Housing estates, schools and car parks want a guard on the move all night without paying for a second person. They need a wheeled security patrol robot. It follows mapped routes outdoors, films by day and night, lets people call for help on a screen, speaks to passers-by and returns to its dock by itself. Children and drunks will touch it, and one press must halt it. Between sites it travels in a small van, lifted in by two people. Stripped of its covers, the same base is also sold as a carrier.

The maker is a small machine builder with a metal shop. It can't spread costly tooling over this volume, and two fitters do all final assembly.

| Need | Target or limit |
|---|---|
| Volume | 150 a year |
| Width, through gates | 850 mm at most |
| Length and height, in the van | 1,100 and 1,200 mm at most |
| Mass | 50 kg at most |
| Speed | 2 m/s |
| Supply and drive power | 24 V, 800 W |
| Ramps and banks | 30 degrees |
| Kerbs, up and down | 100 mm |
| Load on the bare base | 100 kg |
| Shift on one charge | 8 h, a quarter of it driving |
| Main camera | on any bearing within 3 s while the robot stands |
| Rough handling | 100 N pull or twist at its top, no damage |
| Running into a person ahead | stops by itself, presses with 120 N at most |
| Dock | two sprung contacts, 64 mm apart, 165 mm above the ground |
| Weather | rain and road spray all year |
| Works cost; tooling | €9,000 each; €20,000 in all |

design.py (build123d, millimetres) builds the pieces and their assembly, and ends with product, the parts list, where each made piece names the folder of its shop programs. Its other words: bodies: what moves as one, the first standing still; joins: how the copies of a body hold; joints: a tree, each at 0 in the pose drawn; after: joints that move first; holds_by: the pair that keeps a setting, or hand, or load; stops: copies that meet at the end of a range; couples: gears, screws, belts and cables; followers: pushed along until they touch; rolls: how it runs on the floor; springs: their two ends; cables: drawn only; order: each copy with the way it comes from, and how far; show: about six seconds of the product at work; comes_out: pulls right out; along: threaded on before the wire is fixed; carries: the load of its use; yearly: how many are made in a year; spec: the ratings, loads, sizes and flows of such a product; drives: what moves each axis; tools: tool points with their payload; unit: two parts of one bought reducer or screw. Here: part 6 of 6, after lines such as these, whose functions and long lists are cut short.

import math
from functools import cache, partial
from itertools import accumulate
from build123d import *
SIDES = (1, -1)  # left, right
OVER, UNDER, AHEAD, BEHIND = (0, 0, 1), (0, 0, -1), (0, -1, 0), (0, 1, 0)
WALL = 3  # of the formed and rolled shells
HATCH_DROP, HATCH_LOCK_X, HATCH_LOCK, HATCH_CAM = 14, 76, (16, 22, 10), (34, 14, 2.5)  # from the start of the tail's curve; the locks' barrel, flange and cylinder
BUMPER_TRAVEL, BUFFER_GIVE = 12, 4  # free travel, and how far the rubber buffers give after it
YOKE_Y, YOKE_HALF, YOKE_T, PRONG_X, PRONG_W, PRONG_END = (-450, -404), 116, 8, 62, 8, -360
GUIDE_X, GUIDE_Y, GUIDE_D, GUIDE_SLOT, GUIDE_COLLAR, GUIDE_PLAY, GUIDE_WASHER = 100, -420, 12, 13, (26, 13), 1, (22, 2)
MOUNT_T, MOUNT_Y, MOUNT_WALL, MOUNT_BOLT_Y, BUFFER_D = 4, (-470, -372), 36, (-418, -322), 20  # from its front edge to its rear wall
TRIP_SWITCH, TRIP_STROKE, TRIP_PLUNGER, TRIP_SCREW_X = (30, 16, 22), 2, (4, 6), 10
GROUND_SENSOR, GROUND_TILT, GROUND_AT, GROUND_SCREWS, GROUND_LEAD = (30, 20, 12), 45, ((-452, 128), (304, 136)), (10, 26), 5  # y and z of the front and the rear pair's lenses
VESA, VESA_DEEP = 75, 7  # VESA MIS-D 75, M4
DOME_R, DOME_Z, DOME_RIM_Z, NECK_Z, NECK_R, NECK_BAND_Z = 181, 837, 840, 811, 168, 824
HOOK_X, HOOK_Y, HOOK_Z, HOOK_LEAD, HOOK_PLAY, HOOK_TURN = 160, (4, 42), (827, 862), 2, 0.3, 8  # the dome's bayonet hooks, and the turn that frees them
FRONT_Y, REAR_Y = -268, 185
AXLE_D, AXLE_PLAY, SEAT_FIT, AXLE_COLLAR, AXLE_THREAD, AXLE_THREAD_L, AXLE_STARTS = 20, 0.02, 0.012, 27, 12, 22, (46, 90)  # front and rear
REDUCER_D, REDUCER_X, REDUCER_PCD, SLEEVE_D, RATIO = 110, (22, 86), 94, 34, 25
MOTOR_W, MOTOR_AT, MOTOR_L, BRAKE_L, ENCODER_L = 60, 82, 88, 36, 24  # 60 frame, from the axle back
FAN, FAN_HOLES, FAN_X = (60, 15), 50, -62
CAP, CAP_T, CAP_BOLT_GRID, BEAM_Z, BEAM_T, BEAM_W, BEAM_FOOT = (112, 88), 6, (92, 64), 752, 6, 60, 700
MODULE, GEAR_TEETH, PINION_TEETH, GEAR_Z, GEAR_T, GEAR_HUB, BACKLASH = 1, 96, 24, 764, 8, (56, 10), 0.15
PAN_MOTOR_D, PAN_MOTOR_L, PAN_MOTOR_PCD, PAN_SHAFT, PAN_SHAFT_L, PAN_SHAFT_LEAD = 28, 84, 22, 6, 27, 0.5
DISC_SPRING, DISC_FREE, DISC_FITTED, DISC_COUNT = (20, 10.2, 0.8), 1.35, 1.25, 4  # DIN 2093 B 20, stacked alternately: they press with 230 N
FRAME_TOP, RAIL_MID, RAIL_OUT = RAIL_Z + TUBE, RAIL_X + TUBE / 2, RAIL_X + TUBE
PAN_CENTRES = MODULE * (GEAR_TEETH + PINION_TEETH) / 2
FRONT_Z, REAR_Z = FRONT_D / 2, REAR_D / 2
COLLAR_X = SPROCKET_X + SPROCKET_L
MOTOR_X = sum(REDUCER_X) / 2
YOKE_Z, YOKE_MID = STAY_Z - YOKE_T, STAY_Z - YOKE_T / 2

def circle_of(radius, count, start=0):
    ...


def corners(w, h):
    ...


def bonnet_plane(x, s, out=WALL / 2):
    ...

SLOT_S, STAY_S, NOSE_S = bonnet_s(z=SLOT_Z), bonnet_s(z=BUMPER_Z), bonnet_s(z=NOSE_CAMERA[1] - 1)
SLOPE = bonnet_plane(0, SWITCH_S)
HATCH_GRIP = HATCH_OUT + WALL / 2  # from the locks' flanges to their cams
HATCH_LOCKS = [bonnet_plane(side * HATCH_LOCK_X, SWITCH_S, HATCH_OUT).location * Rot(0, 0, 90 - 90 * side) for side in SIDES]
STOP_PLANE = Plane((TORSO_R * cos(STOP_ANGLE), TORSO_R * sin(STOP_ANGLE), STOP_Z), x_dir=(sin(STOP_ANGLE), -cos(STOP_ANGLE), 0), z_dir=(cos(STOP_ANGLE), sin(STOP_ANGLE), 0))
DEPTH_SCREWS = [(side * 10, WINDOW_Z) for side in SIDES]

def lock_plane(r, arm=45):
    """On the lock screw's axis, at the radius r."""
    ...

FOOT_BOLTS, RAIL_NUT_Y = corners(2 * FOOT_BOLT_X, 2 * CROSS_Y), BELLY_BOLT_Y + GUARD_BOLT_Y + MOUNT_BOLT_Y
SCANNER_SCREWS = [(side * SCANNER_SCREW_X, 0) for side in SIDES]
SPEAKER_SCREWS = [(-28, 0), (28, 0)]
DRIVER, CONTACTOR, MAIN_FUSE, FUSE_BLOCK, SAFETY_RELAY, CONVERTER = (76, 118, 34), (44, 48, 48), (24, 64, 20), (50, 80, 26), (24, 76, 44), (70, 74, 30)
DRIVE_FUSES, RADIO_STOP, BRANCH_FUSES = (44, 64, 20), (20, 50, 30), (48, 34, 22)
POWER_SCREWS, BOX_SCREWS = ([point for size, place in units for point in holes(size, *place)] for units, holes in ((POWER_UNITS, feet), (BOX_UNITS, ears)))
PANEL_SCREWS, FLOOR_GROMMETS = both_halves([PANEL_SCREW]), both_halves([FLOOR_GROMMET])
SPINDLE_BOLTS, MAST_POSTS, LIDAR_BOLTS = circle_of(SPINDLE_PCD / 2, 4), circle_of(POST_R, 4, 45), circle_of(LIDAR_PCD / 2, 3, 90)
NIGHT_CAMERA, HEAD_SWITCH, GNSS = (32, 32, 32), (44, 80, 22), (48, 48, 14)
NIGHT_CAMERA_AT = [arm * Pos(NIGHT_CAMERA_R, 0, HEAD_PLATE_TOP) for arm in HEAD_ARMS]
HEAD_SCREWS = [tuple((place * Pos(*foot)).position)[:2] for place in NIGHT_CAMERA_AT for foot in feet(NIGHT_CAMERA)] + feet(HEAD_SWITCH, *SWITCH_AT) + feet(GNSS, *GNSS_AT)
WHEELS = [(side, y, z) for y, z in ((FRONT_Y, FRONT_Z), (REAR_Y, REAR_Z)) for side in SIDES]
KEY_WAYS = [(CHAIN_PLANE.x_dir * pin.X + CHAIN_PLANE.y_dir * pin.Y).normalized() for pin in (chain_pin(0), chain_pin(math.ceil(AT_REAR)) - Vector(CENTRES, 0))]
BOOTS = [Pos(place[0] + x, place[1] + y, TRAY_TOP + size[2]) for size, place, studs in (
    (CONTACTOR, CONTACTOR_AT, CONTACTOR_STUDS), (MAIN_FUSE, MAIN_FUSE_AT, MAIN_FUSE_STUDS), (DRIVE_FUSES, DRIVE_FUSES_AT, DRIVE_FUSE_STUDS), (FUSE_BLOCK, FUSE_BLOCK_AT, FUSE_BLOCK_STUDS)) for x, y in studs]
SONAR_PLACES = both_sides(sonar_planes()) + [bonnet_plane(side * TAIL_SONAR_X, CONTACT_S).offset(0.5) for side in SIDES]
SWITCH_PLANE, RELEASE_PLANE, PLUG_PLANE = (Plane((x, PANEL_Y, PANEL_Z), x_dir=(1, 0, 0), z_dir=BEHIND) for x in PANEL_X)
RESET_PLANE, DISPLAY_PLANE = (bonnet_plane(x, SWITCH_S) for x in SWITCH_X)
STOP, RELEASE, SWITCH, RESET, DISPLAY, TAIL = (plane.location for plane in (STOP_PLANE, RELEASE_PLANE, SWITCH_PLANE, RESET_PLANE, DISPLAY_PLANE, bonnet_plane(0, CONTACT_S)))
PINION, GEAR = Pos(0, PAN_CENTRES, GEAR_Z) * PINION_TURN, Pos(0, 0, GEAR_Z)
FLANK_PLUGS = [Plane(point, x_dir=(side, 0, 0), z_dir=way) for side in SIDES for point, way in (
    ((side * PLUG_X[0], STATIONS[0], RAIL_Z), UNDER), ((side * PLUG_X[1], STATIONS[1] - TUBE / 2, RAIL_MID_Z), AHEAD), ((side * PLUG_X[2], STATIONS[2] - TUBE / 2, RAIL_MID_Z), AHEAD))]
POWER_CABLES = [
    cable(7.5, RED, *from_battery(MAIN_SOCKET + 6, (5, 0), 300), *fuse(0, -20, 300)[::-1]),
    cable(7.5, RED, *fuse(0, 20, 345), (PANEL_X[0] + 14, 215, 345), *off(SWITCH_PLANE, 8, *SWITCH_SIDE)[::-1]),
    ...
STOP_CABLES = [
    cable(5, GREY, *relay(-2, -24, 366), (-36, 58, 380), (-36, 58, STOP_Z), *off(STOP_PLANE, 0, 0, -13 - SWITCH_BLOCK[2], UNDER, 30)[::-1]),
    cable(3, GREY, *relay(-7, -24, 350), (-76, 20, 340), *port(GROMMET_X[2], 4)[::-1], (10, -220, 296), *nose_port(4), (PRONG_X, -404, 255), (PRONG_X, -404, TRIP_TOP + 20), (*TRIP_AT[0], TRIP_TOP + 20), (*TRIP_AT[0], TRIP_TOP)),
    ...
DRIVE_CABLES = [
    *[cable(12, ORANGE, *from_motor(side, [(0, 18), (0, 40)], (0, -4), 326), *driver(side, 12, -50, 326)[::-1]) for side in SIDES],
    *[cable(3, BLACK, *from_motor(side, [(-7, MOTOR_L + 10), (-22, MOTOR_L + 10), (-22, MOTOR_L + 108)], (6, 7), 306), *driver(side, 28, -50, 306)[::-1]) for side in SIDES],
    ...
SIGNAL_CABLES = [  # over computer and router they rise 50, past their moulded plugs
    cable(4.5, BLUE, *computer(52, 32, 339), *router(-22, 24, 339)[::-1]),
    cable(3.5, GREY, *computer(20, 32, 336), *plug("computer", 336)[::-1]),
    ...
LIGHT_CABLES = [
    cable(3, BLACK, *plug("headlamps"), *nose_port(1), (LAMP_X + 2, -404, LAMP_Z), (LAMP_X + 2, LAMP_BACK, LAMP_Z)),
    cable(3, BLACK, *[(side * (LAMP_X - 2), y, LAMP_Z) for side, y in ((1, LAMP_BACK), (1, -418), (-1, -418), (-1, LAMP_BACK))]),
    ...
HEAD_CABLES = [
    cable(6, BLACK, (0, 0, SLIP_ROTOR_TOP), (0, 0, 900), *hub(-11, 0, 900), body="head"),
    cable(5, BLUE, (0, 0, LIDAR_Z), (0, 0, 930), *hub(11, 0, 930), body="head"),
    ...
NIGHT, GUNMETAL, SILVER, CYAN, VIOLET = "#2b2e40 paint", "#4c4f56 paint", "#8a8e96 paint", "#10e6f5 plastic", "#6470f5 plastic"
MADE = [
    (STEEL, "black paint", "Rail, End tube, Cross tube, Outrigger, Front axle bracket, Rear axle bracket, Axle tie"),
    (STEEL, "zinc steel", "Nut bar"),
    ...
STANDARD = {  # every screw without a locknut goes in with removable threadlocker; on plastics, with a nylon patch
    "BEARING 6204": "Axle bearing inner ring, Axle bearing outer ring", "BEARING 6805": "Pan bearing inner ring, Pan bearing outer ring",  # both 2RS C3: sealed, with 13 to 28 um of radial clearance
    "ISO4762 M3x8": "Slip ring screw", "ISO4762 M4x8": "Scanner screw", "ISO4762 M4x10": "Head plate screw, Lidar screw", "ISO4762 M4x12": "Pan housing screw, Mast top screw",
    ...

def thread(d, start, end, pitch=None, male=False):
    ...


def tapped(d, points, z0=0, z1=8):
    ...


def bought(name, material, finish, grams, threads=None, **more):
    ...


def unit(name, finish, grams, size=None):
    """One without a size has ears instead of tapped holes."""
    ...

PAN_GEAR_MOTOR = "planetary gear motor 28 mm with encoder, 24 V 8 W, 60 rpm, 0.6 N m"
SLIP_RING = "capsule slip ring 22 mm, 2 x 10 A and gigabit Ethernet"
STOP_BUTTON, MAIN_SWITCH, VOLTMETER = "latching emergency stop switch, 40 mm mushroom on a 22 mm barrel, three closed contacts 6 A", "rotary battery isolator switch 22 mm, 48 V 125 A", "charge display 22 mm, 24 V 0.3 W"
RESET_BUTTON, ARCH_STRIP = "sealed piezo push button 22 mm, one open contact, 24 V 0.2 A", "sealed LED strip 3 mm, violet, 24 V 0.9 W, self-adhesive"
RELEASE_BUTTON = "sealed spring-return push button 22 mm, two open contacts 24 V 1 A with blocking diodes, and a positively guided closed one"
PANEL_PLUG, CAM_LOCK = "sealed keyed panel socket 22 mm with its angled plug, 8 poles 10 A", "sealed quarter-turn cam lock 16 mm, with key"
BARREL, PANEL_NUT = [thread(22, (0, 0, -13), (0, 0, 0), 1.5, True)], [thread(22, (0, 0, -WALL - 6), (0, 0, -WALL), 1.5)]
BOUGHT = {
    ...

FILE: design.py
    "Servo driver": unit("servo driver 24 V 25 A, 60 A peak, CAN, with encoder input, quick-stop and forward-limit inputs, and brake output", "black paint", 300, DRIVER),
    "Contactor": unit("contactor 150 A with mirror contact and precharge resistor, coil 24 V 3 W with suppressor diode", "black plastic", 190, CONTACTOR),
    "Main fuse": unit("MIDI fuse 100 A in its holder", "red plastic", 45, MAIN_FUSE),
    "Drive fuses": unit("two MIDI fuses 50 A in one holder with a common input", "red plastic", 80, DRIVE_FUSES),
    "Radio stop": unit("radio stop receiver, two contacts that open and one reset contact, worked by the guard's key fob, 24 V 0.5 W", "yellow plastic", 35, RADIO_STOP),
    "Fuse block": unit("blade fuse block, 6 fuses to 10 A, with minus bar 100 A", "dark grey plastic", 130, FUSE_BLOCK),
    "Branch fuses": unit("mini blade fuse block, 5 fuses to 5 A, with minus bar", "dark grey plastic", 45, BRANCH_FUSES),
    "Safety relay": unit("safety relay 24 V 2 W with two circuits of two channels, one with manual and one with automatic reset, watchdog and feedback inputs, four outputs at once and one after 0.6 s", "yellow plastic", 150, SAFETY_RELAY),
    "Converter": unit("DC-DC converter 24 V to 12 V 10 A", "aluminium", 240, CONVERTER),
    "Computer": unit("embedded computer 12 V 12 W", "dark grey paint", 480),
    "Router": unit("WLAN and 4G router with 5 Ethernet ports, 12 V 2 W", "grey paint", 190),
    "Amplifier": unit("audio amplifier 2 x 10 W, 12 V, 0.3 W idle", "black paint", 80),
    "Head hub": unit("Ethernet switch with a two-port USB device server and fused 12 V outlets, 1.5 W", "grey paint", 90, HEAD_SWITCH),
    "Satellite receiver": unit("satellite positioning receiver with patch antenna, 5 V 0.2 W", "white plastic", 40, GNSS),
    "Night camera": unit("infrared night camera 1080p, 12 V 0.8 W", "black plastic", 38, NIGHT_CAMERA),
    "Main camera": bought("sealed bullet camera 15 mm, 5 megapixels, 12 V 1 W", "aluminium", "#14101e plastic", 18),
    "Nose camera": bought("sealed bullet camera 15 mm, 2 megapixels, 12 V 0.8 W", "aluminium", "#14101e plastic", 18),
    "Depth camera": bought("stereo depth camera, USB 5 V 1.5 W", "aluminium", "black plastic", 60, tapped(3, [(x, 0) for x, _ in DEPTH_SCREWS], 0, 7)),
    "Person sensor": bought("24 GHz presence radar, 5 m, 5 V 0.4 W", "FR4", "green", 4),
    "Lidar": bought("multi-line dome lidar, 80 m, 12 V 5 W", "aluminium", "#3a3c42 plastic", 240, tapped(4, LIDAR_BOLTS)),
    "Scanner": bought("sealed planar laser scanner, 12 m, USB 5 V 1 W", "PC", "black plastic", 50, tapped(4, SCANNER_SCREWS)),
    "Ground sensor": bought("sealed infrared time-of-flight sensor, 8 x 8 zones over 60 x 60 degrees, 2 m, USB 5 V 0.3 W", "PC", "black plastic", 12, tapped(3, [(x, 0) for x in GROUND_SCREWS])),
    "Microphone array": bought("four-microphone array, USB 5 V 0.3 W, on a foam gasket", "ABS", "black plastic", 20),
    "Sonar": bought("sealed ultrasonic sensor 16 mm, 2 m, 5 V 0.05 W", "pbt", "#1a1b1e plastic", 10),
    "Antenna": bought("self-adhesive WLAN and 4G antenna", "ABS", "black plastic", 30),
    "Speaker": bought("weatherproof box loudspeaker 76 x 76, 4 ohm, 10 W", "ABS", "black plastic", 170, tapped(4, SPEAKER_SCREWS)),
    "Screen": bought("sealed capacitive touch screen 10.1 inch, wide viewing angle, VESA 75 with a gasket, 12 V 4 W", "glass and aluminium", "#0c0d10 plastic", 520, tapped(4, corners(VESA, VESA), 0, VESA_DEEP)),
    "Fan": bought("axial fan 60 x 60 x 15, 24 V 1.2 W, 28 m3/h", "pbt, glass-filled", "black plastic", 40, tapped(4, corners(FAN_HOLES, FAN_HOLES))),
    "Head fan": bought("axial fan 60 x 60 x 15 with thermistor control, 12 V 2 W, 35 m3/h, 60 Pa", "pbt, glass-filled", "black plastic", 40, tapped(4, corners(FAN_HOLES, FAN_HOLES), 0, FAN[1])),
    "Fan filter": bought("filter guard for a 60 mm fan, with a water-repellent mat", "pa6", "black plastic", 9),
    "Head vent filter": bought("self-adhesive vent grille 60 x 60 with a water-repellent filter mat", "pa6", "black plastic", 8),
    "Outlet filter": bought("self-adhesive vent grille 54 x 42 with a water-repellent filter mat", "pa6", "black plastic", 5),
    "Headlamp": bought("sealed LED lamp 48 mm, cyan, 24 V 1 W, M10 stud", "PC", "#10ccff plastic", 25, [thread(10, (0, 0, 0), (0, 0, -13), 1, True)]),

    **{name: bought(ARCH_STRIP, "silicone", "white plastic", 3) for name in ("Left front LED strip", "Right front LED strip")},
    "Rear LED strip": bought("sealed side-emitting LED strip 3 x 3, violet, 24 V 0.9 W, self-adhesive foot", "silicone", "white plastic", 4),
    "Visor LED strip": bought("LED strip 3 mm, cyan, 12 V 0.8 W, self-adhesive", "silicone", "white plastic", 2),
    "Shoulder LED": bought("side-emitting LED disc 54 mm, cyan, 24 V 0.3 W", "FR4", "white plastic", 6),
    "Deck light": bought("silicone LED strip 8 x 5, cyan, 24 V 2 W, self-adhesive", "silicone", CYAN, 70),
    "Crown LED strip": bought("LED strip 2 mm, cyan, 12 V 1.5 W, self-adhesive, cut and linked", "silicone", "white plastic", 6),
    "Waist light": bought("side-emitting silicone LED strip 4 x 10, white and violet, 24 V 1.5 W, self-adhesive foot", "silicone", "white plastic", 45),
    "Pan motor": bought(PAN_GEAR_MOTOR, "steel and zinc", "steel", 180, tapped(3, circle_of(PAN_MOTOR_PCD / 2, 4, 45), 0, -6)),
    "Pan motor shaft": bought(PAN_GEAR_MOTOR, "steel C45", "steel", 6),
    "Slip ring": bought(SLIP_RING, "pa6", "black plastic", 30),
    "Slip ring rotor": bought(SLIP_RING, "pa6", "grey plastic", 8),
    "Home sensor": bought("Hall switch in a flat case, 5 V 0.03 W", "pa6", "black plastic", 4),
    "Stop button body": bought(STOP_BUTTON, "pa6", "yellow plastic", 14, BARREL),
    "Stop button head": bought(STOP_BUTTON, "pa6", "red plastic", 14),
    "Stop button nut": bought(STOP_BUTTON, "pa6", "grey plastic", 4, PANEL_NUT),
    "Stop button contacts": bought(STOP_BUTTON, "pa6", "grey plastic", 28),
    "Main switch body": bought(MAIN_SWITCH, "pa6", "grey plastic", 14, BARREL),
    "Main switch knob": bought(MAIN_SWITCH, "pa6", "black plastic", 8),
    "Main switch nut": bought(MAIN_SWITCH, "pa6", "grey plastic", 4, PANEL_NUT),
    "Main switch contacts": bought(MAIN_SWITCH, "pa6", "grey plastic", 70),
    "Reset button": bought(RESET_BUTTON, "aluminium", "blue paint", 24, BARREL),
    "Reset button nut": bought(RESET_BUTTON, "pa6", "grey plastic", 4, PANEL_NUT),
    "Brake release button": bought(RELEASE_BUTTON, "aluminium", "aluminium", 24, BARREL),
    "Brake release nut": bought(RELEASE_BUTTON, "pa6", "grey plastic", 4, PANEL_NUT),
    "Tail plug": bought(PANEL_PLUG, "pa6", "black plastic", 26, BARREL),
    "Tail plug nut": bought(PANEL_PLUG, "pa6", "grey plastic", 4, PANEL_NUT),
    "Hatch lock": bought(CAM_LOCK, "zinc", "chrome", 20, [thread(HATCH_LOCK[0], (0, 0, 0.2 - HATCH_GRIP), (0, 0, 0), 1, True)]),
    "Hatch lock cylinder": bought(CAM_LOCK, "brass", "chrome", 10),
    "Hatch lock nut": bought(CAM_LOCK, "steel", "zinc steel", 4, [thread(HATCH_LOCK[0], (0, 0, -WALL - 4), (0, 0, -WALL), 1)]),
    "Hatch lock cam": bought(CAM_LOCK, "steel", "zinc steel", 10),
    "Charge display": bought(VOLTMETER, "PC", "black plastic", 18, BARREL),
    "Charge display nut": bought(VOLTMETER, "pa6", "grey plastic", 4, PANEL_NUT),
}
PIECES = {name: {"folder": name.lower().replace(" ", "_"), "material": material, "finish": finish} for material, finish, names in MADE for name in names.split(", ")}
PIECES |= {name: {"bought": size} for size, names in STANDARD.items() for name in names.split(", ")} | BOUGHT
PIECES["Visor"]["inside"] = "#07718a plastic"

# ================================================================ Bodies, joins and order of assembly


def each(name, last, first=1):
    return [f"{name}-{n}" for n in range(first, last + 1)]


def one(names, n=1):
    return [f"{name}-{n}" for name in names.split(", ")]


def batch(name, size, n):
    return each(name, size * n, size * (n - 1) + 1)


def four(name, n):
    return batch(name, 4, n)


def put(copies, way=OVER, travel=60):
    return {"put": [copies] if isinstance(copies, str) else copies, "from": [round(v, 5) for v in way], "travel": travel}


def group(name, first, *steps):
    return {"group": name, "steps": [{"put": [first] if isinstance(first, str) else first}, *steps]}


def joined(how, pairs):
    return [[a, b, how] for a, others in pairs for b in ([others] if isinstance(others, str) else others)]


WHEEL_NAMES = ["left front wheel", "right front wheel", "left rear wheel", "right rear wheel"]
HANDS = [(1, 1, "Left"), (2, -1, "Right")]  # copy number, side, name


def on_axle(n, names):
    """The copies of front or rear pieces that belong to the axle n."""
    return [f"{'Front' if n < 3 else 'Rear'} {name}-{2 - n % 2}" for name in names.split(", ")]


def inner_key(n):
    return f"Drive key-{n}" if n < 3 else f"Sprocket key-{n - 2}"


def flank_blocks(hand):
    return one(f"{hand} front block, {hand} middle block, {hand} rear block")


def wheel_body(n):
    return [*on_axle(n, "axle, sprocket, rim, tyre"), *one("Axle bearing inner ring, Axle spacer, Hub key, Sprocket screw, Wheel hub, Axle washer, Axle nut", n),
            f"Axle bearing inner ring-{n + 4}", inner_key(n), *four("Wheel bolt", n), f"Reducer sleeve-{n}" if n < 3 else f"Axle spacer-{n + 2}"]


HEAD = [*one("Pan spindle, Circlip, Pan gear, Gear key, Gear screw, Home magnet, Slip ring rotor, Slip ring coupling, Head plate, Head hub, Satellite receiver, Lidar seat, Lidar, Neck band, Microphone array, Dome seal, Dome, Visor, Eyes, Eye board, Main camera, Crown, Crown LED strip, Knob, Lock insert, Lock screw"),
        *one("Visor LED strip, Head fan, Head duct"), "Fan filter-2", *each("Head fan screw", 4), *each("Duct screw", 2), *each("Head vent filter", 2),
        *[copy for name, count in (("Pan bearing inner ring", 2), ("Head plate screw", 4), ("Night camera", 4), ("Head unit screw", len(HEAD_SCREWS)), ("Mast post", 4), ("Mast foot screw", 4), ("Mast top screw", 4),
                                   ("Lidar screw", 3), ("Neck post", 4), ("Neck screw", 8), ("Eye insert", 2), ("Eye board screw", 2), ("Lens hood", 4), ("Dome hook", 4)) for copy in each(name, count)]]
CLUTCH_STACK = [*one("Clutch lining, Pan pinion"), "Clutch lining-2", "Clutch plate-1", *each("Clutch spring", DISC_COUNT), "Clutch plate-2", *each("Clutch nut", 2)]  # from the hub's flange upward

WELDS = [  # MIG on the steel frame, TIG on the bumper and the column
    *[(f"Rail-{n}", each("End tube", 2) + each("Cross tube", 2) + one("Outrigger, Front axle bracket, Rear axle bracket", n)) for n in (1, 2)],
    *[(f"Axle tie-{n}", one("Front axle bracket, Rear axle bracket", n)) for n in (1, 2)],
    ("Bumper-1", "Bumper stay-1"), ("Column-1", one("Column foot, Column cap"))]
# Solvent cement between ABS pieces, and methacrylate adhesive for the other made ones. Strips, foam, vent filters, plug holders, antenna and microphones have their own tape.
# The chest's plate and window, the sonars and the small cameras sit in silicone, which lets go when a sensor is changed.
BONDS = [
    ("Bonnet-1", each("Bonnet rib", 2) + each("Wheel liner", 2) + each("Lamp pod", 2) + each("Sonar", 6, 5) + one("Slot insert, Deck, Tail floor, Lead seal")), ("Slot insert-1", "Slot window-1"),
    ("Tail floor-1", each("Wheel liner", 2)), ("Tail hatch-1", ["Hatch seal-1", *each("Hatch rib", 2)]), ("Box base-1", "Bulkhead seal-1"), ("Power tray-1", one("Tail seal, Outlet filter")), ("Middle floor-1", each("Rail", 2) + each("Cross tube", 2)),
    *[pair for n, _, hand in HANDS for pair in (
        (f"Bonnet rib-{n}", each("Rib block", 3 * n, 3 * n - 2)),
        (f"{hand} flank-1", [*flank_blocks(hand), *one(f"{hand} front arch panel, {hand} front LED strip, {hand} front arch diffuser, {hand} rear arch diffuser"), f"Sonar-{n}", f"Sonar-{n + 2}"]),
        (f"{hand} rear arch diffuser-1", f"Rear arch panel-{n}"), one("Rear arch panel, Rear LED strip", n),
        (f"{hand} arm-1", f"Shoulder ring-{n}"), (f"Shoulder cap-{n}", f"Shoulder LED-{n}"),
        (f"Rail-{n}", f"Liner seal-{n}"), (f"Shoulder spacer-{n}", f"Shoulder seal-{n}"),
        *zip(("End tube-1", f"Outrigger-{n}", "End tube-2"), batch("Flank plug", 3, n)))],
    *zip(each("Box door", 4), each("Door seal", 4)), *zip(each("Night camera", 4), each("Lens hood", 4)),
    ("Deck-1", one("Deck light, Nose camera, Pedestal")), ("Pedestal-1", "Shell ring-1"), ("Waist ring-1", one("Shell ring, Waist seal")), ("Shell ring-1", "Waist light-1"), ("Collar-1", "Rain dam-1"),
    ("Torso-1", ["Shell ring-2", *one("Chest bezel, Screen bezel, Collar seal"), *each("Collar block", 4)]), ("Chest bezel-1", one("Chest plate, Chest window, Person sensor")),
    ("Dome-1", one("Visor, Crown, Crown LED strip, Main camera, Knob") + each("Dome hook", 4)), ("Eyes-1", one("Visor, Visor LED strip")),
    ("Neck band-1", one("Microphone array, Dome seal") + each("Head vent filter", 2)),
    ("Wheel liner-1", "Antenna-1"), ("Battery cradle-1", ["Battery pad-1", *each("Cradle lining", 2)]), ("Battery strap-1", "Strap lining-1")]
PRESSED = [
    *[(on_axle(n, "axle")[0], [f"Axle bearing inner ring-{n}", f"Axle bearing inner ring-{n + 4}", inner_key(n), f"Hub key-{n}"]) for n in range(1, 5)],
    ("Pan spindle-1", [*each("Pan bearing inner ring", 2), "Gear key-1", "Slip ring coupling-1"]), ("Slip ring coupling-1", "Slip ring rotor-1"),
    ("Power tray-1", each("Tray nut", 4)), ("Box base-1", four("Tray nut", 2) + each("Board post", 4) + each("Box unit nut", len(BOX_SCREWS))),
    ("Belly tray-1", each("Belly nut", 4)), ("Switch panel-1", each("Panel nut", 2)),
    ("Contactor-1", each("Terminal boot", 2)), ("Main fuse-1", each("Terminal boot", 4, 3)), ("Drive fuses-1", each("Terminal boot", 7, 5)), ("Fuse block-1", each("Terminal boot", 10, 8)),
    ("Shoulder beam-1", each("Shoulder bush", 2)), *zip(each("Arm clamp", 2), each("Shoulder bush", 4, 3)), ("Bumper-1", each("Bumper cap", 2)), *zip(each("Shoulder ring", 2), each("Cap O-ring", 2)), *zip(each("Shoulder cap", 2), each("Cap O-ring", 2)),
    # The knurled inserts are melted into ABS and nylon, and set in epoxy in the resin
    *zip(each("Rib block", 6) + flank_blocks("Left") + flank_blocks("Right"), each("Shell insert", 12)), ("Shell ring-1", each("Waist insert", 4)), ("Eyes-1", each("Eye insert", 2)), ("Dome hook-1", "Lock insert-1"),
    *zip(each("Collar block", 4), each("Collar insert", 4))]
CRIMPED = [pair for n in (1, 2) for pair in ((f"Rail-{n}", batch("Rail nut", len(RAIL_NUT_Y), n)), (f"Cross tube-{n}", [f"Column nut-{n}", f"Column nut-{n + 2}"]), (f"Wheel liner-{n}", four("Door nut", n)))]
SOLDERED = zip(each("Charging contact", 2), each("Contact stud", 2))
SNAPPED = [("Box base-1", each("Grommet", 4)), ("Power tray-1", "Grommet-5"), ("Middle floor-1", each("Grommet", 7, 6)), ("Tail floor-1", "Tail grommet-1"), ("Column-1", each("Column grommet", 4))]


def axle_steps(n):
    """Each bearing is pressed on by its inner ring; the housing slides over the first, and the second slides into it."""
    side, housing = WHEELS[n - 1][0], f"Bearing housing-{n}" if n < 3 else f"Rear bearing housing-{n - 2}"
    out, key, bearing = (side, 0, 0), KEY_WAYS[n > 2], "Axle bearing inner ring, Axle bearing outer ring"
    cartridge = group(WHEEL_NAMES[n - 1] + " axle", *on_axle(n, "axle"), put(one(bearing, n), out, 180), put(f"Axle spacer-{n}", out, 170), put(housing, out, 180), put(one(bearing, n + 4), out, 130), put(inner_key(n), key, 20))
    slide_on = lambda copies, *path: {"put": copies, "path": [[-side * path[0], 0, 0], *path[1:], [0, 0, -140]]}
    if n < 3:
        motor = group(WHEEL_NAMES[n - 1] + " drive", one("Wheel reducer, Reducer sleeve, Wheel motor, Wheel motor rotor, Wheel brake, Wheel encoder", n), put(batch("Drive spacer", 3, n), out))
        rest = [motor, slide_on(["@" + motor["group"]], REDUCER_X[1] - AXLE_STARTS[0] + 1, [0, -30, 0]), put(batch("Drive screw", 3, n), out)]
        screws = [put(four("Housing screw", n), out, 80)]
    else:
        rest = [put(f"Axle spacer-{n + 2}", out, 110)]
        screws = [put(batch("Nut bar", 2, n - 2), (-side, 0, 0), 40), put(four("Rear housing screw", n - 2), out, 80)]
    return [cartridge, put("@" + cartridge["group"], out, 140), *screws, slide_on(on_axle(n, "sprocket"), COLLAR_X - AXLE_STARTS[n > 2] + 1), put(f"Sprocket screw-{n}", key, 110),
            *rest, put(f"Hub key-{n}", key, 20), put(f"Wheel hub-{n}", out, 70), put(f"Axle washer-{n}", out, 30), put(f"Axle nut-{n}", out, 30)]


def flank_steps(n, side, hand):
    out, inward = (side, 0, 0), (-side, 0, 0)
    flank = group(f"{hand} flank", f"{hand} flank-1", put(flank_blocks(hand), inward, 130), put(each("Shell insert", 3 * n + 6, 3 * n + 4), UNDER, 20),
                  put(f"{hand} front LED strip-1", out, 100), put(one(f"{hand} front arch diffuser, {hand} rear arch diffuser"), out, 100),
                  put(f"{hand} front arch panel-1", out, 100), put(f"@{hand} rear panel", out, 100), *[put(f"Sonar-{k}", SONAR_PLACES[k - 1].z_dir, 30) for k in (n, n + 2)])
    return [group(f"{hand} rear panel", f"Rear arch panel-{n}", put(f"Rear LED strip-{n}", inward)), flank, put(f"@{hand} flank", out, 110), put(each("Flank screw", 3 * n, 3 * n - 2), UNDER)]


def ground_steps(pair):
    screw = ("Front sensor screw", "Rear sensor screw")[pair]
    return [step for n, side, _ in HANDS for step in (put(f"Ground sensor-{2 * pair + n}", (side, 0, 0)), put(batch(screw, 2, n), (-side, 0, 0), 20))]


TAIL_OUT, TAIL_IN, SLOPE_OUT, SLOPE_IN = (plane.z_dir * way for plane in (Plane(TAIL), RESET_PLANE) for way in SIDES)
STOP_OUT, STOP_IN, SLOT_IN = STOP_PLANE.z_dir, -STOP_PLANE.z_dir, -bonnet_plane(0, SLOT_S).z_dir
ORDER = [
    {"put": ["Rail-1"]}, put(each("Cross tube", 2)), put("Rail-2"), put(each("End tube", 2) + each("Outrigger", 2)),
    put(each("Front axle bracket", 2) + each("Rear axle bracket", 2), UNDER), put(each("Axle tie", 2), UNDER),
    *[put(batch("Rail nut", len(RAIL_NUT_Y), n), (side, 0, 0), 20) for n, side, _ in HANDS], put(each("Column nut", 4), OVER, 25),
    *[step for n in range(1, 5) for step in axle_steps(n)],
    {"put": each("Chain", 2), "in_place": "wound"},  # each is laid on open and closed with its connecting link
    *[step for n, _, hand in HANDS for step in (group(f"{hand} jack", f"Jack screw-{n}", put(f"Jack nut-{n}", BEHIND)), put(f"@{hand} jack", AHEAD))],
    group("middle floor", "Middle floor-1", put(each("Grommet", 7, 6))), put("@middle floor"),
    group("column", "Column foot-1", put("Column-1"), put("Column cap-1"), put(each("Column grommet", 2), AHEAD), put(each("Column grommet", 4, 3), BEHIND)), put("@column", OVER, 100), put(each("Column bolt", 4)),
    *[step for n, side, hand in HANDS for out in [(side, 0, 0)] for step in (
        group(f"{hand} wall", f"Belly wall-{n}", put(f"Speaker-{n}", out), put(batch("Speaker screw", 2, n), (-side, 0, 0))), put(f"@{hand} wall", UNDER, 160), put(batch("Belly bolt", 2, n), out))],
    group("switch panel", "Switch panel-1", put(each("Panel nut", 2), OVER, 10), put(one("Main switch body, Main switch knob, Brake release button, Tail plug"), BEHIND),
          put(one("Main switch nut, Brake release nut, Tail plug nut"), AHEAD), put("Main switch contacts-1", AHEAD)),
    # All the heavy leads are bolted to their studs here, on the bench.
    group("power tray", "Power tray-1", put(each("Tray nut", 4) + ["Grommet-5", *one("Outlet filter, Tail seal")]),
          put(each("Servo driver", 2) + one("Contactor, Main fuse, Fuse block, Safety relay, Converter, Drive fuses, Radio stop, Branch fuses")), put("@switch panel"),
          put(each("Power unit screw", len(POWER_SCREWS + PANEL_SCREWS)), UNDER), put(each("Terminal boot", len(BOOTS)))),
    put("@power tray"),
    group("box", "Box base-1", put(four("Tray nut", 2), OVER, 10), put(each("Board post", 4), UNDER), put(each("Box unit nut", len(BOX_SCREWS)), UNDER, 10), put("Grommet-1", AHEAD), put(each("Grommet", 4, 2), BEHIND),
          put("Fan-1", BEHIND), put("Fan filter-1", AHEAD), put("Inlet cowl-1", AHEAD), put(each("Fan screw", 4), AHEAD), put("Bulkhead seal-1", OVER, 100),
          put(one("Computer, Router, Amplifier, Motion board"), OVER, 90), put(each("Box unit screw", len(BOX_SCREWS)) + each("Board screw", 4), OVER, 90)),
    put("@box"), put(each("Tray bolt", 8), UNDER, 170), put(each("Liner seal", 2)), *[put(f"Flank plug-{n}", plane.z_dir, 20) for n, plane in enumerate(FLANK_PLUGS, 1)],
    put("Scanner-1", UNDER), put(each("Scanner screw", 2)),
    group("rear guard", "Rear guard-1", *ground_steps(1)), put("@rear guard", UNDER, 170), put("Front guard-1", UNDER, 170), *[put(four("Guard bolt", n), (side, 0, 0)) for n, side, _ in HANDS],
    group("yoke", "Bumper yoke-1", put(each("Bumper guide", 2), UNDER), put(each("Bumper spring", 2), BEHIND)),
    group("bumper mount", "Bumper mount-1", *ground_steps(0), put(each("Bumper buffer", 2), AHEAD, 120), put(each("Buffer screw", 2), BEHIND), put("@yoke", AHEAD, 120),
          put(each("Guide bolt", 2), UNDER), put(each("Guide washer", 2)), put(each("Guide nut", 2)), *[put(one("Bumper switch, Bumper switch plunger", n), AHEAD) for n in (1, 2)], put(each("Bumper switch screw", 4), UNDER)),
    put("@bumper mount", UNDER, 160), *[put(batch("Mount bolt", 2, n), (side, 0, 0)) for n, side, _ in HANDS],
    *[group(f"{hand} liner", f"Wheel liner-{n}", put(four("Door nut", n), (side, 0, 0), 20), *[put("Antenna-1", (-1, 0, 0))] * (n == 1)) for n, side, hand in HANDS],
    *[group(f"{hand} lamp", f"Lamp pod-{n}", put(f"Lamp bezel-{n}", AHEAD), put(f"Headlamp-{n}", AHEAD), put(f"Lamp nut-{n}", BEHIND, 80)) for n, _, hand in HANDS],
    group("hatch", "Tail hatch-1", put(["Hatch seal-1", *each("Hatch rib", 2)], SLOPE_IN), put(each("Hatch lock", 2) + each("Hatch lock cylinder", 2), SLOPE_OUT), put(each("Hatch lock nut", 2), SLOPE_IN)),
    group("tail floor", "Tail floor-1", put("Tail grommet-1")),
    group("shell", "Bonnet-1", put("@tail floor", AHEAD), put("Slot insert-1", SLOT_IN), put("Slot window-1", SLOT_IN),
          put("Lead seal-1", UNDER), put(one("Reset button, Charge display"), SLOPE_OUT), put(one("Reset button nut, Charge display nut"), SLOPE_IN), put("@hatch", SLOPE_OUT),
          *[put(f"Hatch lock cam-{n}", (-side, 0, 0), 30) for n, side, _ in HANDS],
          put(["Contact block-1", *each("Sonar", 6, 5)], TAIL_OUT), put(each("Charging contact", 2), TAIL_OUT), put(each("Contact screw", 4), TAIL_OUT), put(each("Contact nut", 4) + each("Contact stud", 2), TAIL_IN),
          put(each("Stud nut", 2), TAIL_IN), put(each("Contact lug", 2), TAIL_IN), put(each("Stud nut", 4, 3), TAIL_IN), put("@Left liner", UNDER, 300), put("@Right liner", UNDER, 300),
          put("Bonnet rib-1", (1, 0, 0)), put("Bonnet rib-2", (-1, 0, 0)), put(each("Rib block", 6), UNDER, 150), put(each("Shell insert", 6), UNDER, 150),
          put("@Left lamp"), put("@Right lamp"), put("Deck-1", OVER, 160), put("Nose camera-1", AHEAD), put("Deck light-1", OVER, 130), put("Pedestal-1"), put("Shell ring-1"), put(each("Waist insert", 4))),
    put("@shell", OVER, 660), put(each("Shell screw", 6), UNDER),
    # The shell's leads are plugged in through the unlocked hatch, the four service openings and the open pedestal, and the grommets in the bay's walls are stopped with putty.
    # Only then does the battery come in: it is plugged in on the floor and lifted into place. Doors, wheels and flanks follow.
    group("strap", "Battery strap-1", put("Strap lining-1", UNDER, 120)),
    group("belly", "Belly tray-1", *[put(batch("Belly nut", 2, n), (-side, 0, 0), 10) for n, side, _ in HANDS],
          *[put(copy, OVER, 150) for copy in ("Battery cradle-1", each("Cradle lining", 2), "Battery pad-1", "Battery-1", "@strap")], put(each("Strap bolt", 2), UNDER), put(each("Strap nut", 2), OVER, 150)),
    put("@belly", UNDER, 160), *[put(batch("Belly screw", 2, n), (side, 0, 0)) for n, side, _ in HANDS],
    *[step for n, side in enumerate((1, 1, -1, -1), 1) for step in (
        group(f"door {n}", f"Box door-{n}", put(f"Door seal-{n}", (-side, 0, 0))), {"put": [f"@door {n}"], "path": [[20 * side, 0, 0], [0, 0, -30], [150 * side, 0, 0]]}, put(batch("Door screw", 2, n), (side, 0, 0), 90))],
    *[step for n, (side, _, _) in enumerate(WHEELS, 1) for step in (put(on_axle(n, "rim, tyre"), (side, 0, 0), 170), put(four("Wheel bolt", n), (side, 0, 0), 90))],
    *[step for hand in HANDS for step in flank_steps(*hand)],
    group("bumper", "Bumper-1", put("Bumper stay-1", BEHIND), put("Bumper cap-1", (1, 0, 0), 70), put("Bumper cap-2", (-1, 0, 0), 70)), put("@bumper", AHEAD, 100), put(each("Stay screw", 4), UNDER),
    put("Waist light-1", OVER, 200), group("waist", "Waist ring-1", put("Waist seal-1")), put("@waist", OVER, 200), put(each("Waist spacer", 4)), put(four("Waist washer", 2)),
    group("chest", "Chest bezel-1", put(one("Depth camera, Person sensor"), AHEAD), put(each("Depth camera screw", 2), BEHIND), put("Chest plate-1", AHEAD), put("Chest window-1", AHEAD)),
    group("screen", "Screen bezel-1", put("Screen-1", BEHIND, 80), put(each("Screen screw", 4), AHEAD)),
    group("torso", "Torso-1", put("Shell ring-2", UNDER), put(each("Collar block", 4)), put([*each("Collar insert", 4), "Collar seal-1"]), put("@screen", BEHIND), put("@chest", AHEAD),
          put(one("Stop button body, Stop button head"), STOP_OUT), put("Stop button nut-1", STOP_IN), put("Stop button contacts-1", STOP_IN)),
    put("@torso", OVER, 200), put(each("Waist washer", 4), OVER, 240), put(each("Waist screw", 4), OVER, 240),
    group("spindle", "Pan spindle-1", put("Gear key-1", (1, 0, 0), 20), put("Pan gear-1", UNDER, 70), put("Gear screw-1", (1, 0, 0)), put("Home magnet-1"), put(one("Pan bearing inner ring, Pan bearing outer ring"), UNDER)),
    group("pan drive", "Shoulder beam-1", *[put(f"Shoulder bush-{n}", (-side, 0, 0), 20) for n, side, _ in HANDS], put(["Pan housing-1", *one("Pan motor, Pan motor shaft")], UNDER),
          put(each("Pan housing screw", 4) + each("Pan motor screw", 4) + ["Home sensor-1"]), put("Home sensor screw-1"), put("Clutch hub-1"), put("Pinion screw-1", Plane(PINION).x_dir), *[put(copy) for copy in CLUTCH_STACK],
          put("@spindle"), put(one("Pan bearing inner ring, Pan bearing outer ring", 2), UNDER), {"put": ["Circlip-1"], "in_place": "opened"},
          put("Slip ring coupling-1", UNDER), put(one("Slip ring, Slip ring rotor"), UNDER), put(each("Slip ring screw", 3), UNDER)),
    put(each("Beam shims", 4), OVER, 100), put("@pan drive", OVER, 140), put(each("Beam screw", 4), OVER, 100),
    *[step for n, side, hand in HANDS for out in [(side, 0, 0)] for step in (
        group(f"{hand} spacer", f"Shoulder spacer-{n}", put(f"Shoulder seal-{n}", out)), put(f"@{hand} spacer", out), put(f"{hand} arm-1", out), put(one("Shoulder ring, Arm clamp", n), out), put([*each("Shoulder screw", 3 * n, 3 * n - 2), f"Shoulder bush-{n + 2}"], out, 80),
        group(f"{hand} cap", f"Shoulder cap-{n}", put(one("Shoulder LED, Cap O-ring", n), (-side, 0, 0))), put(f"@{hand} cap", out))],
    put("Collar-1"), put([*each("Collar screw", 4), "Rain dam-1"]),
    group("neck", "Neck band-1", put(each("Neck post", 4) + each("Head vent filter", 2) + one("Microphone array, Dome seal") + ["Fan filter-2"]), put("Head fan-1"), put(four("Neck screw", 2) + each("Head fan screw", 4), UNDER)),
    group("head plate", "Head plate-1", put(each("Night camera", 4) + each("Mast post", 4) + one("Head hub, Satellite receiver")), put(each("Head unit screw", len(HEAD_SCREWS)) + each("Mast foot screw", 4), UNDER), put("@neck", UNDER), put(each("Neck screw", 4))),
    put("@head plate"), put(each("Head plate screw", 4), OVER, 180), *[put(f"Lens hood-{n}", Plane(place).x_dir, 30) for n, place in enumerate(NIGHT_CAMERA_AT, 1)],
    put("Head duct-1", OVER, 180), put(each("Duct screw", 2)),
    group("lidar", "Lidar seat-1", put("Lidar-1"), put(each("Lidar screw", 3), UNDER)), put("@lidar"), put(each("Mast top screw", 4), OVER, 80),
    group("eyes", "Eyes-1", put("Visor LED strip-1", AHEAD, 80), put(each("Eye insert", 2), BEHIND), put("Eye board-1", BEHIND), put(each("Eye board screw", 2), BEHIND)),
    group("lock hook", "Dome hook-1", put("Lock insert-1", lock_plane(DOME_R).z_dir)),
    group("dome", "Dome-1", put(one("Visor, Main camera"), AHEAD, 90), put("@eyes", BEHIND, 80), put("Crown LED strip-1"), put("Crown-1"), put("Knob-1"), put("@lock hook", UNDER), put(each("Dome hook", 4, 2), UNDER)),
    put("@dome", OVER, 230) | {"turn": {"at": [0, 0, DOME_Z], "axis": list(OVER), "angle": HOOK_TURN}}, put("Lock screw-1", lock_plane(DOME_R).z_dir),
]

WHEEL_RPM = 120  # 2 m/s
product = {
    "name": "Wheeled security patrol robot",
    "yearly": 150,
    "pieces": PIECES,
    "bodies": {
        "chassis": ["Rail-1"],
        **{name: wheel_body(n) for n, name in enumerate(WHEEL_NAMES, 1)},
        **{f"{hand.lower()} rotor": [f"Wheel motor rotor-{n}"] for n, _, hand in HANDS},
        "head": HEAD,
        "pinion": one("Clutch hub, Pinion screw, Pan motor shaft") + CLUTCH_STACK,  # they turn as one until the clutch slips
        "bumper": one("Bumper, Bumper stay, Bumper yoke") + each("Bumper cap", 2) + each("Stay screw", 4),
        **{f"{hand.lower()} plunger": [f"Bumper switch plunger-{n}"] for n, _, hand in HANDS},
        "stop button": ["Stop button head-1"],
        "main switch": ["Main switch knob-1"],
        "hatch": one("Tail hatch, Hatch seal") + each("Hatch rib", 2) + each("Hatch lock", 2) + each("Hatch lock nut", 2),
        **{f"{hand.lower()} lock": one("Hatch lock cylinder, Hatch lock cam", n) for n, _, hand in HANDS},
    },
    "joins": joined("weld", WELDS) + joined("glue", BONDS) + joined("press", PRESSED) + joined("crimp", CRIMPED) + joined("snap", SNAPPED) + joined("solder", SOLDERED),
    "joints": [
        *[{"name": name, "type": "hinge", "on": "chassis", "moves": name, "at": [side * RAIL_OUT, y, z], "axis": [1, 0, 0]} for name, (side, y, z) in zip(WHEEL_NAMES, WHEELS)],
        *[{"name": f"{hand.lower()} rotor", "type": "hinge", "on": "chassis", "moves": f"{hand.lower()} rotor", "at": [side * MOTOR_X, FRONT_Y + MOTOR_AT, FRONT_Z], "axis": [0, 1, 0]} for _, side, hand in HANDS],
        {"name": "pan", "type": "hinge", "on": "chassis", "moves": "head", "at": [0, 0, BEAM_Z], "axis": [0, 0, 1]},
        {"name": "pinion", "type": "hinge", "on": "chassis", "moves": "pinion", "at": [0, PAN_CENTRES, BEAM_Z], "axis": [0, 0, 1]},
        # Struck off its middle, the bumper also swings a little about the far guide
        {"name": "bumper", "type": "slide", "on": "chassis", "moves": "bumper", "at": [0, GUIDE_Y, YOKE_MID], "axis": list(BEHIND), "range": [0, BUMPER_TRAVEL]},
        *[{"name": f"{hand.lower()} plunger", "type": "slide", "on": "chassis", "moves": f"{hand.lower()} plunger", "at": [side * PRONG_X, YOKE_Y[0], YOKE_MID], "axis": list(BEHIND), "range": [0, TRIP_STROKE]} for _, side, hand in HANDS],
        {"name": "stop button", "type": "slide", "on": "chassis", "moves": "stop button", "at": list(STOP_PLANE.origin), "axis": list(STOP_IN), "range": [0, 5], "holds_by": one("Stop button head, Stop button body")},
        {"name": "main switch", "type": "hinge", "on": "chassis", "moves": "main switch", "at": list(SWITCH_PLANE.origin), "axis": list(BEHIND), "range": [0, 90], "holds_by": one("Main switch knob, Main switch body")},
        {"name": "hatch", "type": "slide", "on": "chassis", "moves": "hatch", "at": list(SLOPE.origin), "axis": list(SLOPE_OUT), "range": [0, 60], "comes_out": True, "holds_by": "hand",
         "after": {"left lock": 90, "right lock": 90}},
        *[{"name": f"{hand.lower()} lock", "type": "hinge", "on": "hatch", "moves": f"{hand.lower()} lock", "at": list(HATCH_LOCKS[n - 1].position), "axis": list(SLOPE_OUT * side), "range": [0, 90],
           "holds_by": one("Hatch lock cylinder, Hatch lock", n)} for n, side, hand in HANDS],
    ],
    "stops": [{"joint": "bumper", "at": 0, "between": one("Bumper yoke, Bumper guide")}, {"joint": "bumper", "at": BUMPER_TRAVEL, "between": one("Bumper yoke, Bumper buffer")}],
    "springs": [{"copy": f"Bumper spring-{n}", "from": ["bumper", [side * PRONG_X, YOKE_Y[1], YOKE_MID]], "to": ["chassis", [side * PRONG_X, MOUNT_Y[1], YOKE_MID]]} for n, side, _ in HANDS],
    "followers": [{"joint": f"{hand.lower()} plunger", "between": [f"Bumper switch plunger-{n}", "Bumper yoke-1"], "toward": 1} for n, _, hand in HANDS],
    "couples": [
        *[{"follows": f"{hand.lower()} rotor", "drive": WHEEL_NAMES[n - 1], "ratio": side * RATIO, "between": one("Wheel motor rotor, Reducer sleeve", n), "unit": True} for n, side, hand in HANDS],
        *[{"follows": WHEEL_NAMES[n + 1], "drive": WHEEL_NAMES[n - 1], "between": one("Rear sprocket, Front sprocket", n), "belt": f"Chain-{n}"} for n in (1, 2)],
        {"follows": "pinion", "drive": "pan", "ratio": -GEAR_TEETH / PINION_TEETH, "between": one("Pan pinion, Pan gear")},
    ],
    "drives": [  # wheels: 1.27 N m rated and 3.2 peak at the motor, through 25:1 at 90%; pan: 0.6 and 1.2 N m, under its clutch's 1.3, through 4:1 at 90%
        *[{"joint": WHEEL_NAMES[n - 1], "by": one("Wheel motor, Wheel motor rotor", n), "rated": 28, "peak": 72, "speed": 6 * WHEEL_RPM, "brake": True} for n in (1, 2)],
        {"joint": "pan", "by": one("Pan motor, Pan motor shaft"), "rated": 2.1, "peak": 4.3, "speed": 90},
    ],
    "rolls": {"along": [0, -1, 0], "wheels": [[name, *on_axle(n, "tyre")] for n, name in enumerate(WHEEL_NAMES, 1)]},
    "tools": [{"on": "Cross tube-1", "at": [0, 0, FRAME_TOP], "payload_kg": 100}],
    "carries": [{"on": each("Rail", 2), "newtons": 981}],
    "spec": {"size": [730, 1000, 1100], "grams": 50000, "volts": 24, "watts": 800},

    # Battery rail, 24 V, 100 A at both motors' peak: battery - main fuse 100 A - main switch - contactor (16 mm2) - a 50 A fuse for each servo driver (10 mm2).
    #   Each driver feeds its wheel motor (orange, 3 x 6 mm2, screened: 20 A rated, 50 A peak), releases its brake (black) and reads its encoder (grey); CAN links both to the motion board.
    #   The stop circuit runs in two channels through the stop button and the radio stop, and holds the safety relay.
    #   The relay's quick outputs cut the pan bridge's supply and open both drivers' quick-stop inputs, with no processor between;
    #   its late one drops the contactor, which cuts the drivers and closes the brakes. The reset button or the guard's fob arms it again,
    #   if the contactor's mirror contact shows it open. The same outputs fall while the computer's watchdog pulses fail, which it gives only on fresh scans.
    #   The bumper switches hold the relay's second circuit, which resets itself. It opens both drivers' forward-limit inputs: the robot stops, and can still back off.
    #   Scanner, ground sensors, sonars and lidar hold the speed to 0.15 m/s near anything, and the controller keeps to it in reverse. Switch (2), 25 ms of delay (3.8) and braking on wet ground (2.9) then take 8.6 of the bumper's 12.
    #   The four ground sensors see drops and low obstacles, by day and night, ahead of each wheel in either direction.
    #   The brake release button, under the locked hatch, lets the robot be pushed. It is fed through main switch, a 1 A fuse and the stop button's third contact,
    #   so that each of these sets the brakes; its closed contact lies in the stop circuit, so that the robot can't be armed while it sticks.
    #   The charging contacts go by the tail plug to the battery's fused charging port, whose diode keeps them dead off the dock.
    #   The battery gives 583 of its 648 Wh: 5.7 hours of driving at 103 W, or about 10 hours of a patrol that stands on watch at 45 W for three quarters of the time.
    # Auxiliary rail, 24 V, from ahead of the contactor, each branch on a fuse of its own: converter 7.5 A, motion board 3 A, safety relay and radio stop, brake release, and charge display 1 A.
    #   The motion board drives the pan motor (1.5 A peak), the fan and the lights of base and torso, and reads the pan encoder, home sensor, six sonars, person sensor and relay.
    #   The pan count is zeroed at each pass of the home magnet. When the bridge's duty and the encoder show peak load, the clutch may have slipped, and the head turns to its home at once.
    # 12 V, 10 A, from the converter in 1.5 mm2 to the branch fuses: computer and, through the slip ring, head hub 3 A each (0.5 mm2); router 1 A, screen 1 A and amplifier 3 A (0.34 mm2).
    #   The computer feeds depth camera, scanner and ground sensors, the router the nose camera; the head hub feeds lidar, five cameras, eye board, visor, crown and head fan,
    #   and its device server puts the microphones' and the satellite receiver's USB on the slip ring's Ethernet.
    "cables": POWER_CABLES + STOP_CABLES + DRIVE_CABLES + SIGNAL_CABLES + LIGHT_CABLES + HEAD_CABLES,
    "order": ORDER,
    "show": [
        {"light": True, "seconds": 0.5},
        {"move": {"roll": 700, "pan": 60}, "seconds": 1.5},
        {"move": {"pan": -60}, "seconds": 1.5},
        {"move": {"roll": 0, "pan": -300}, "seconds": 3},
    ],
}
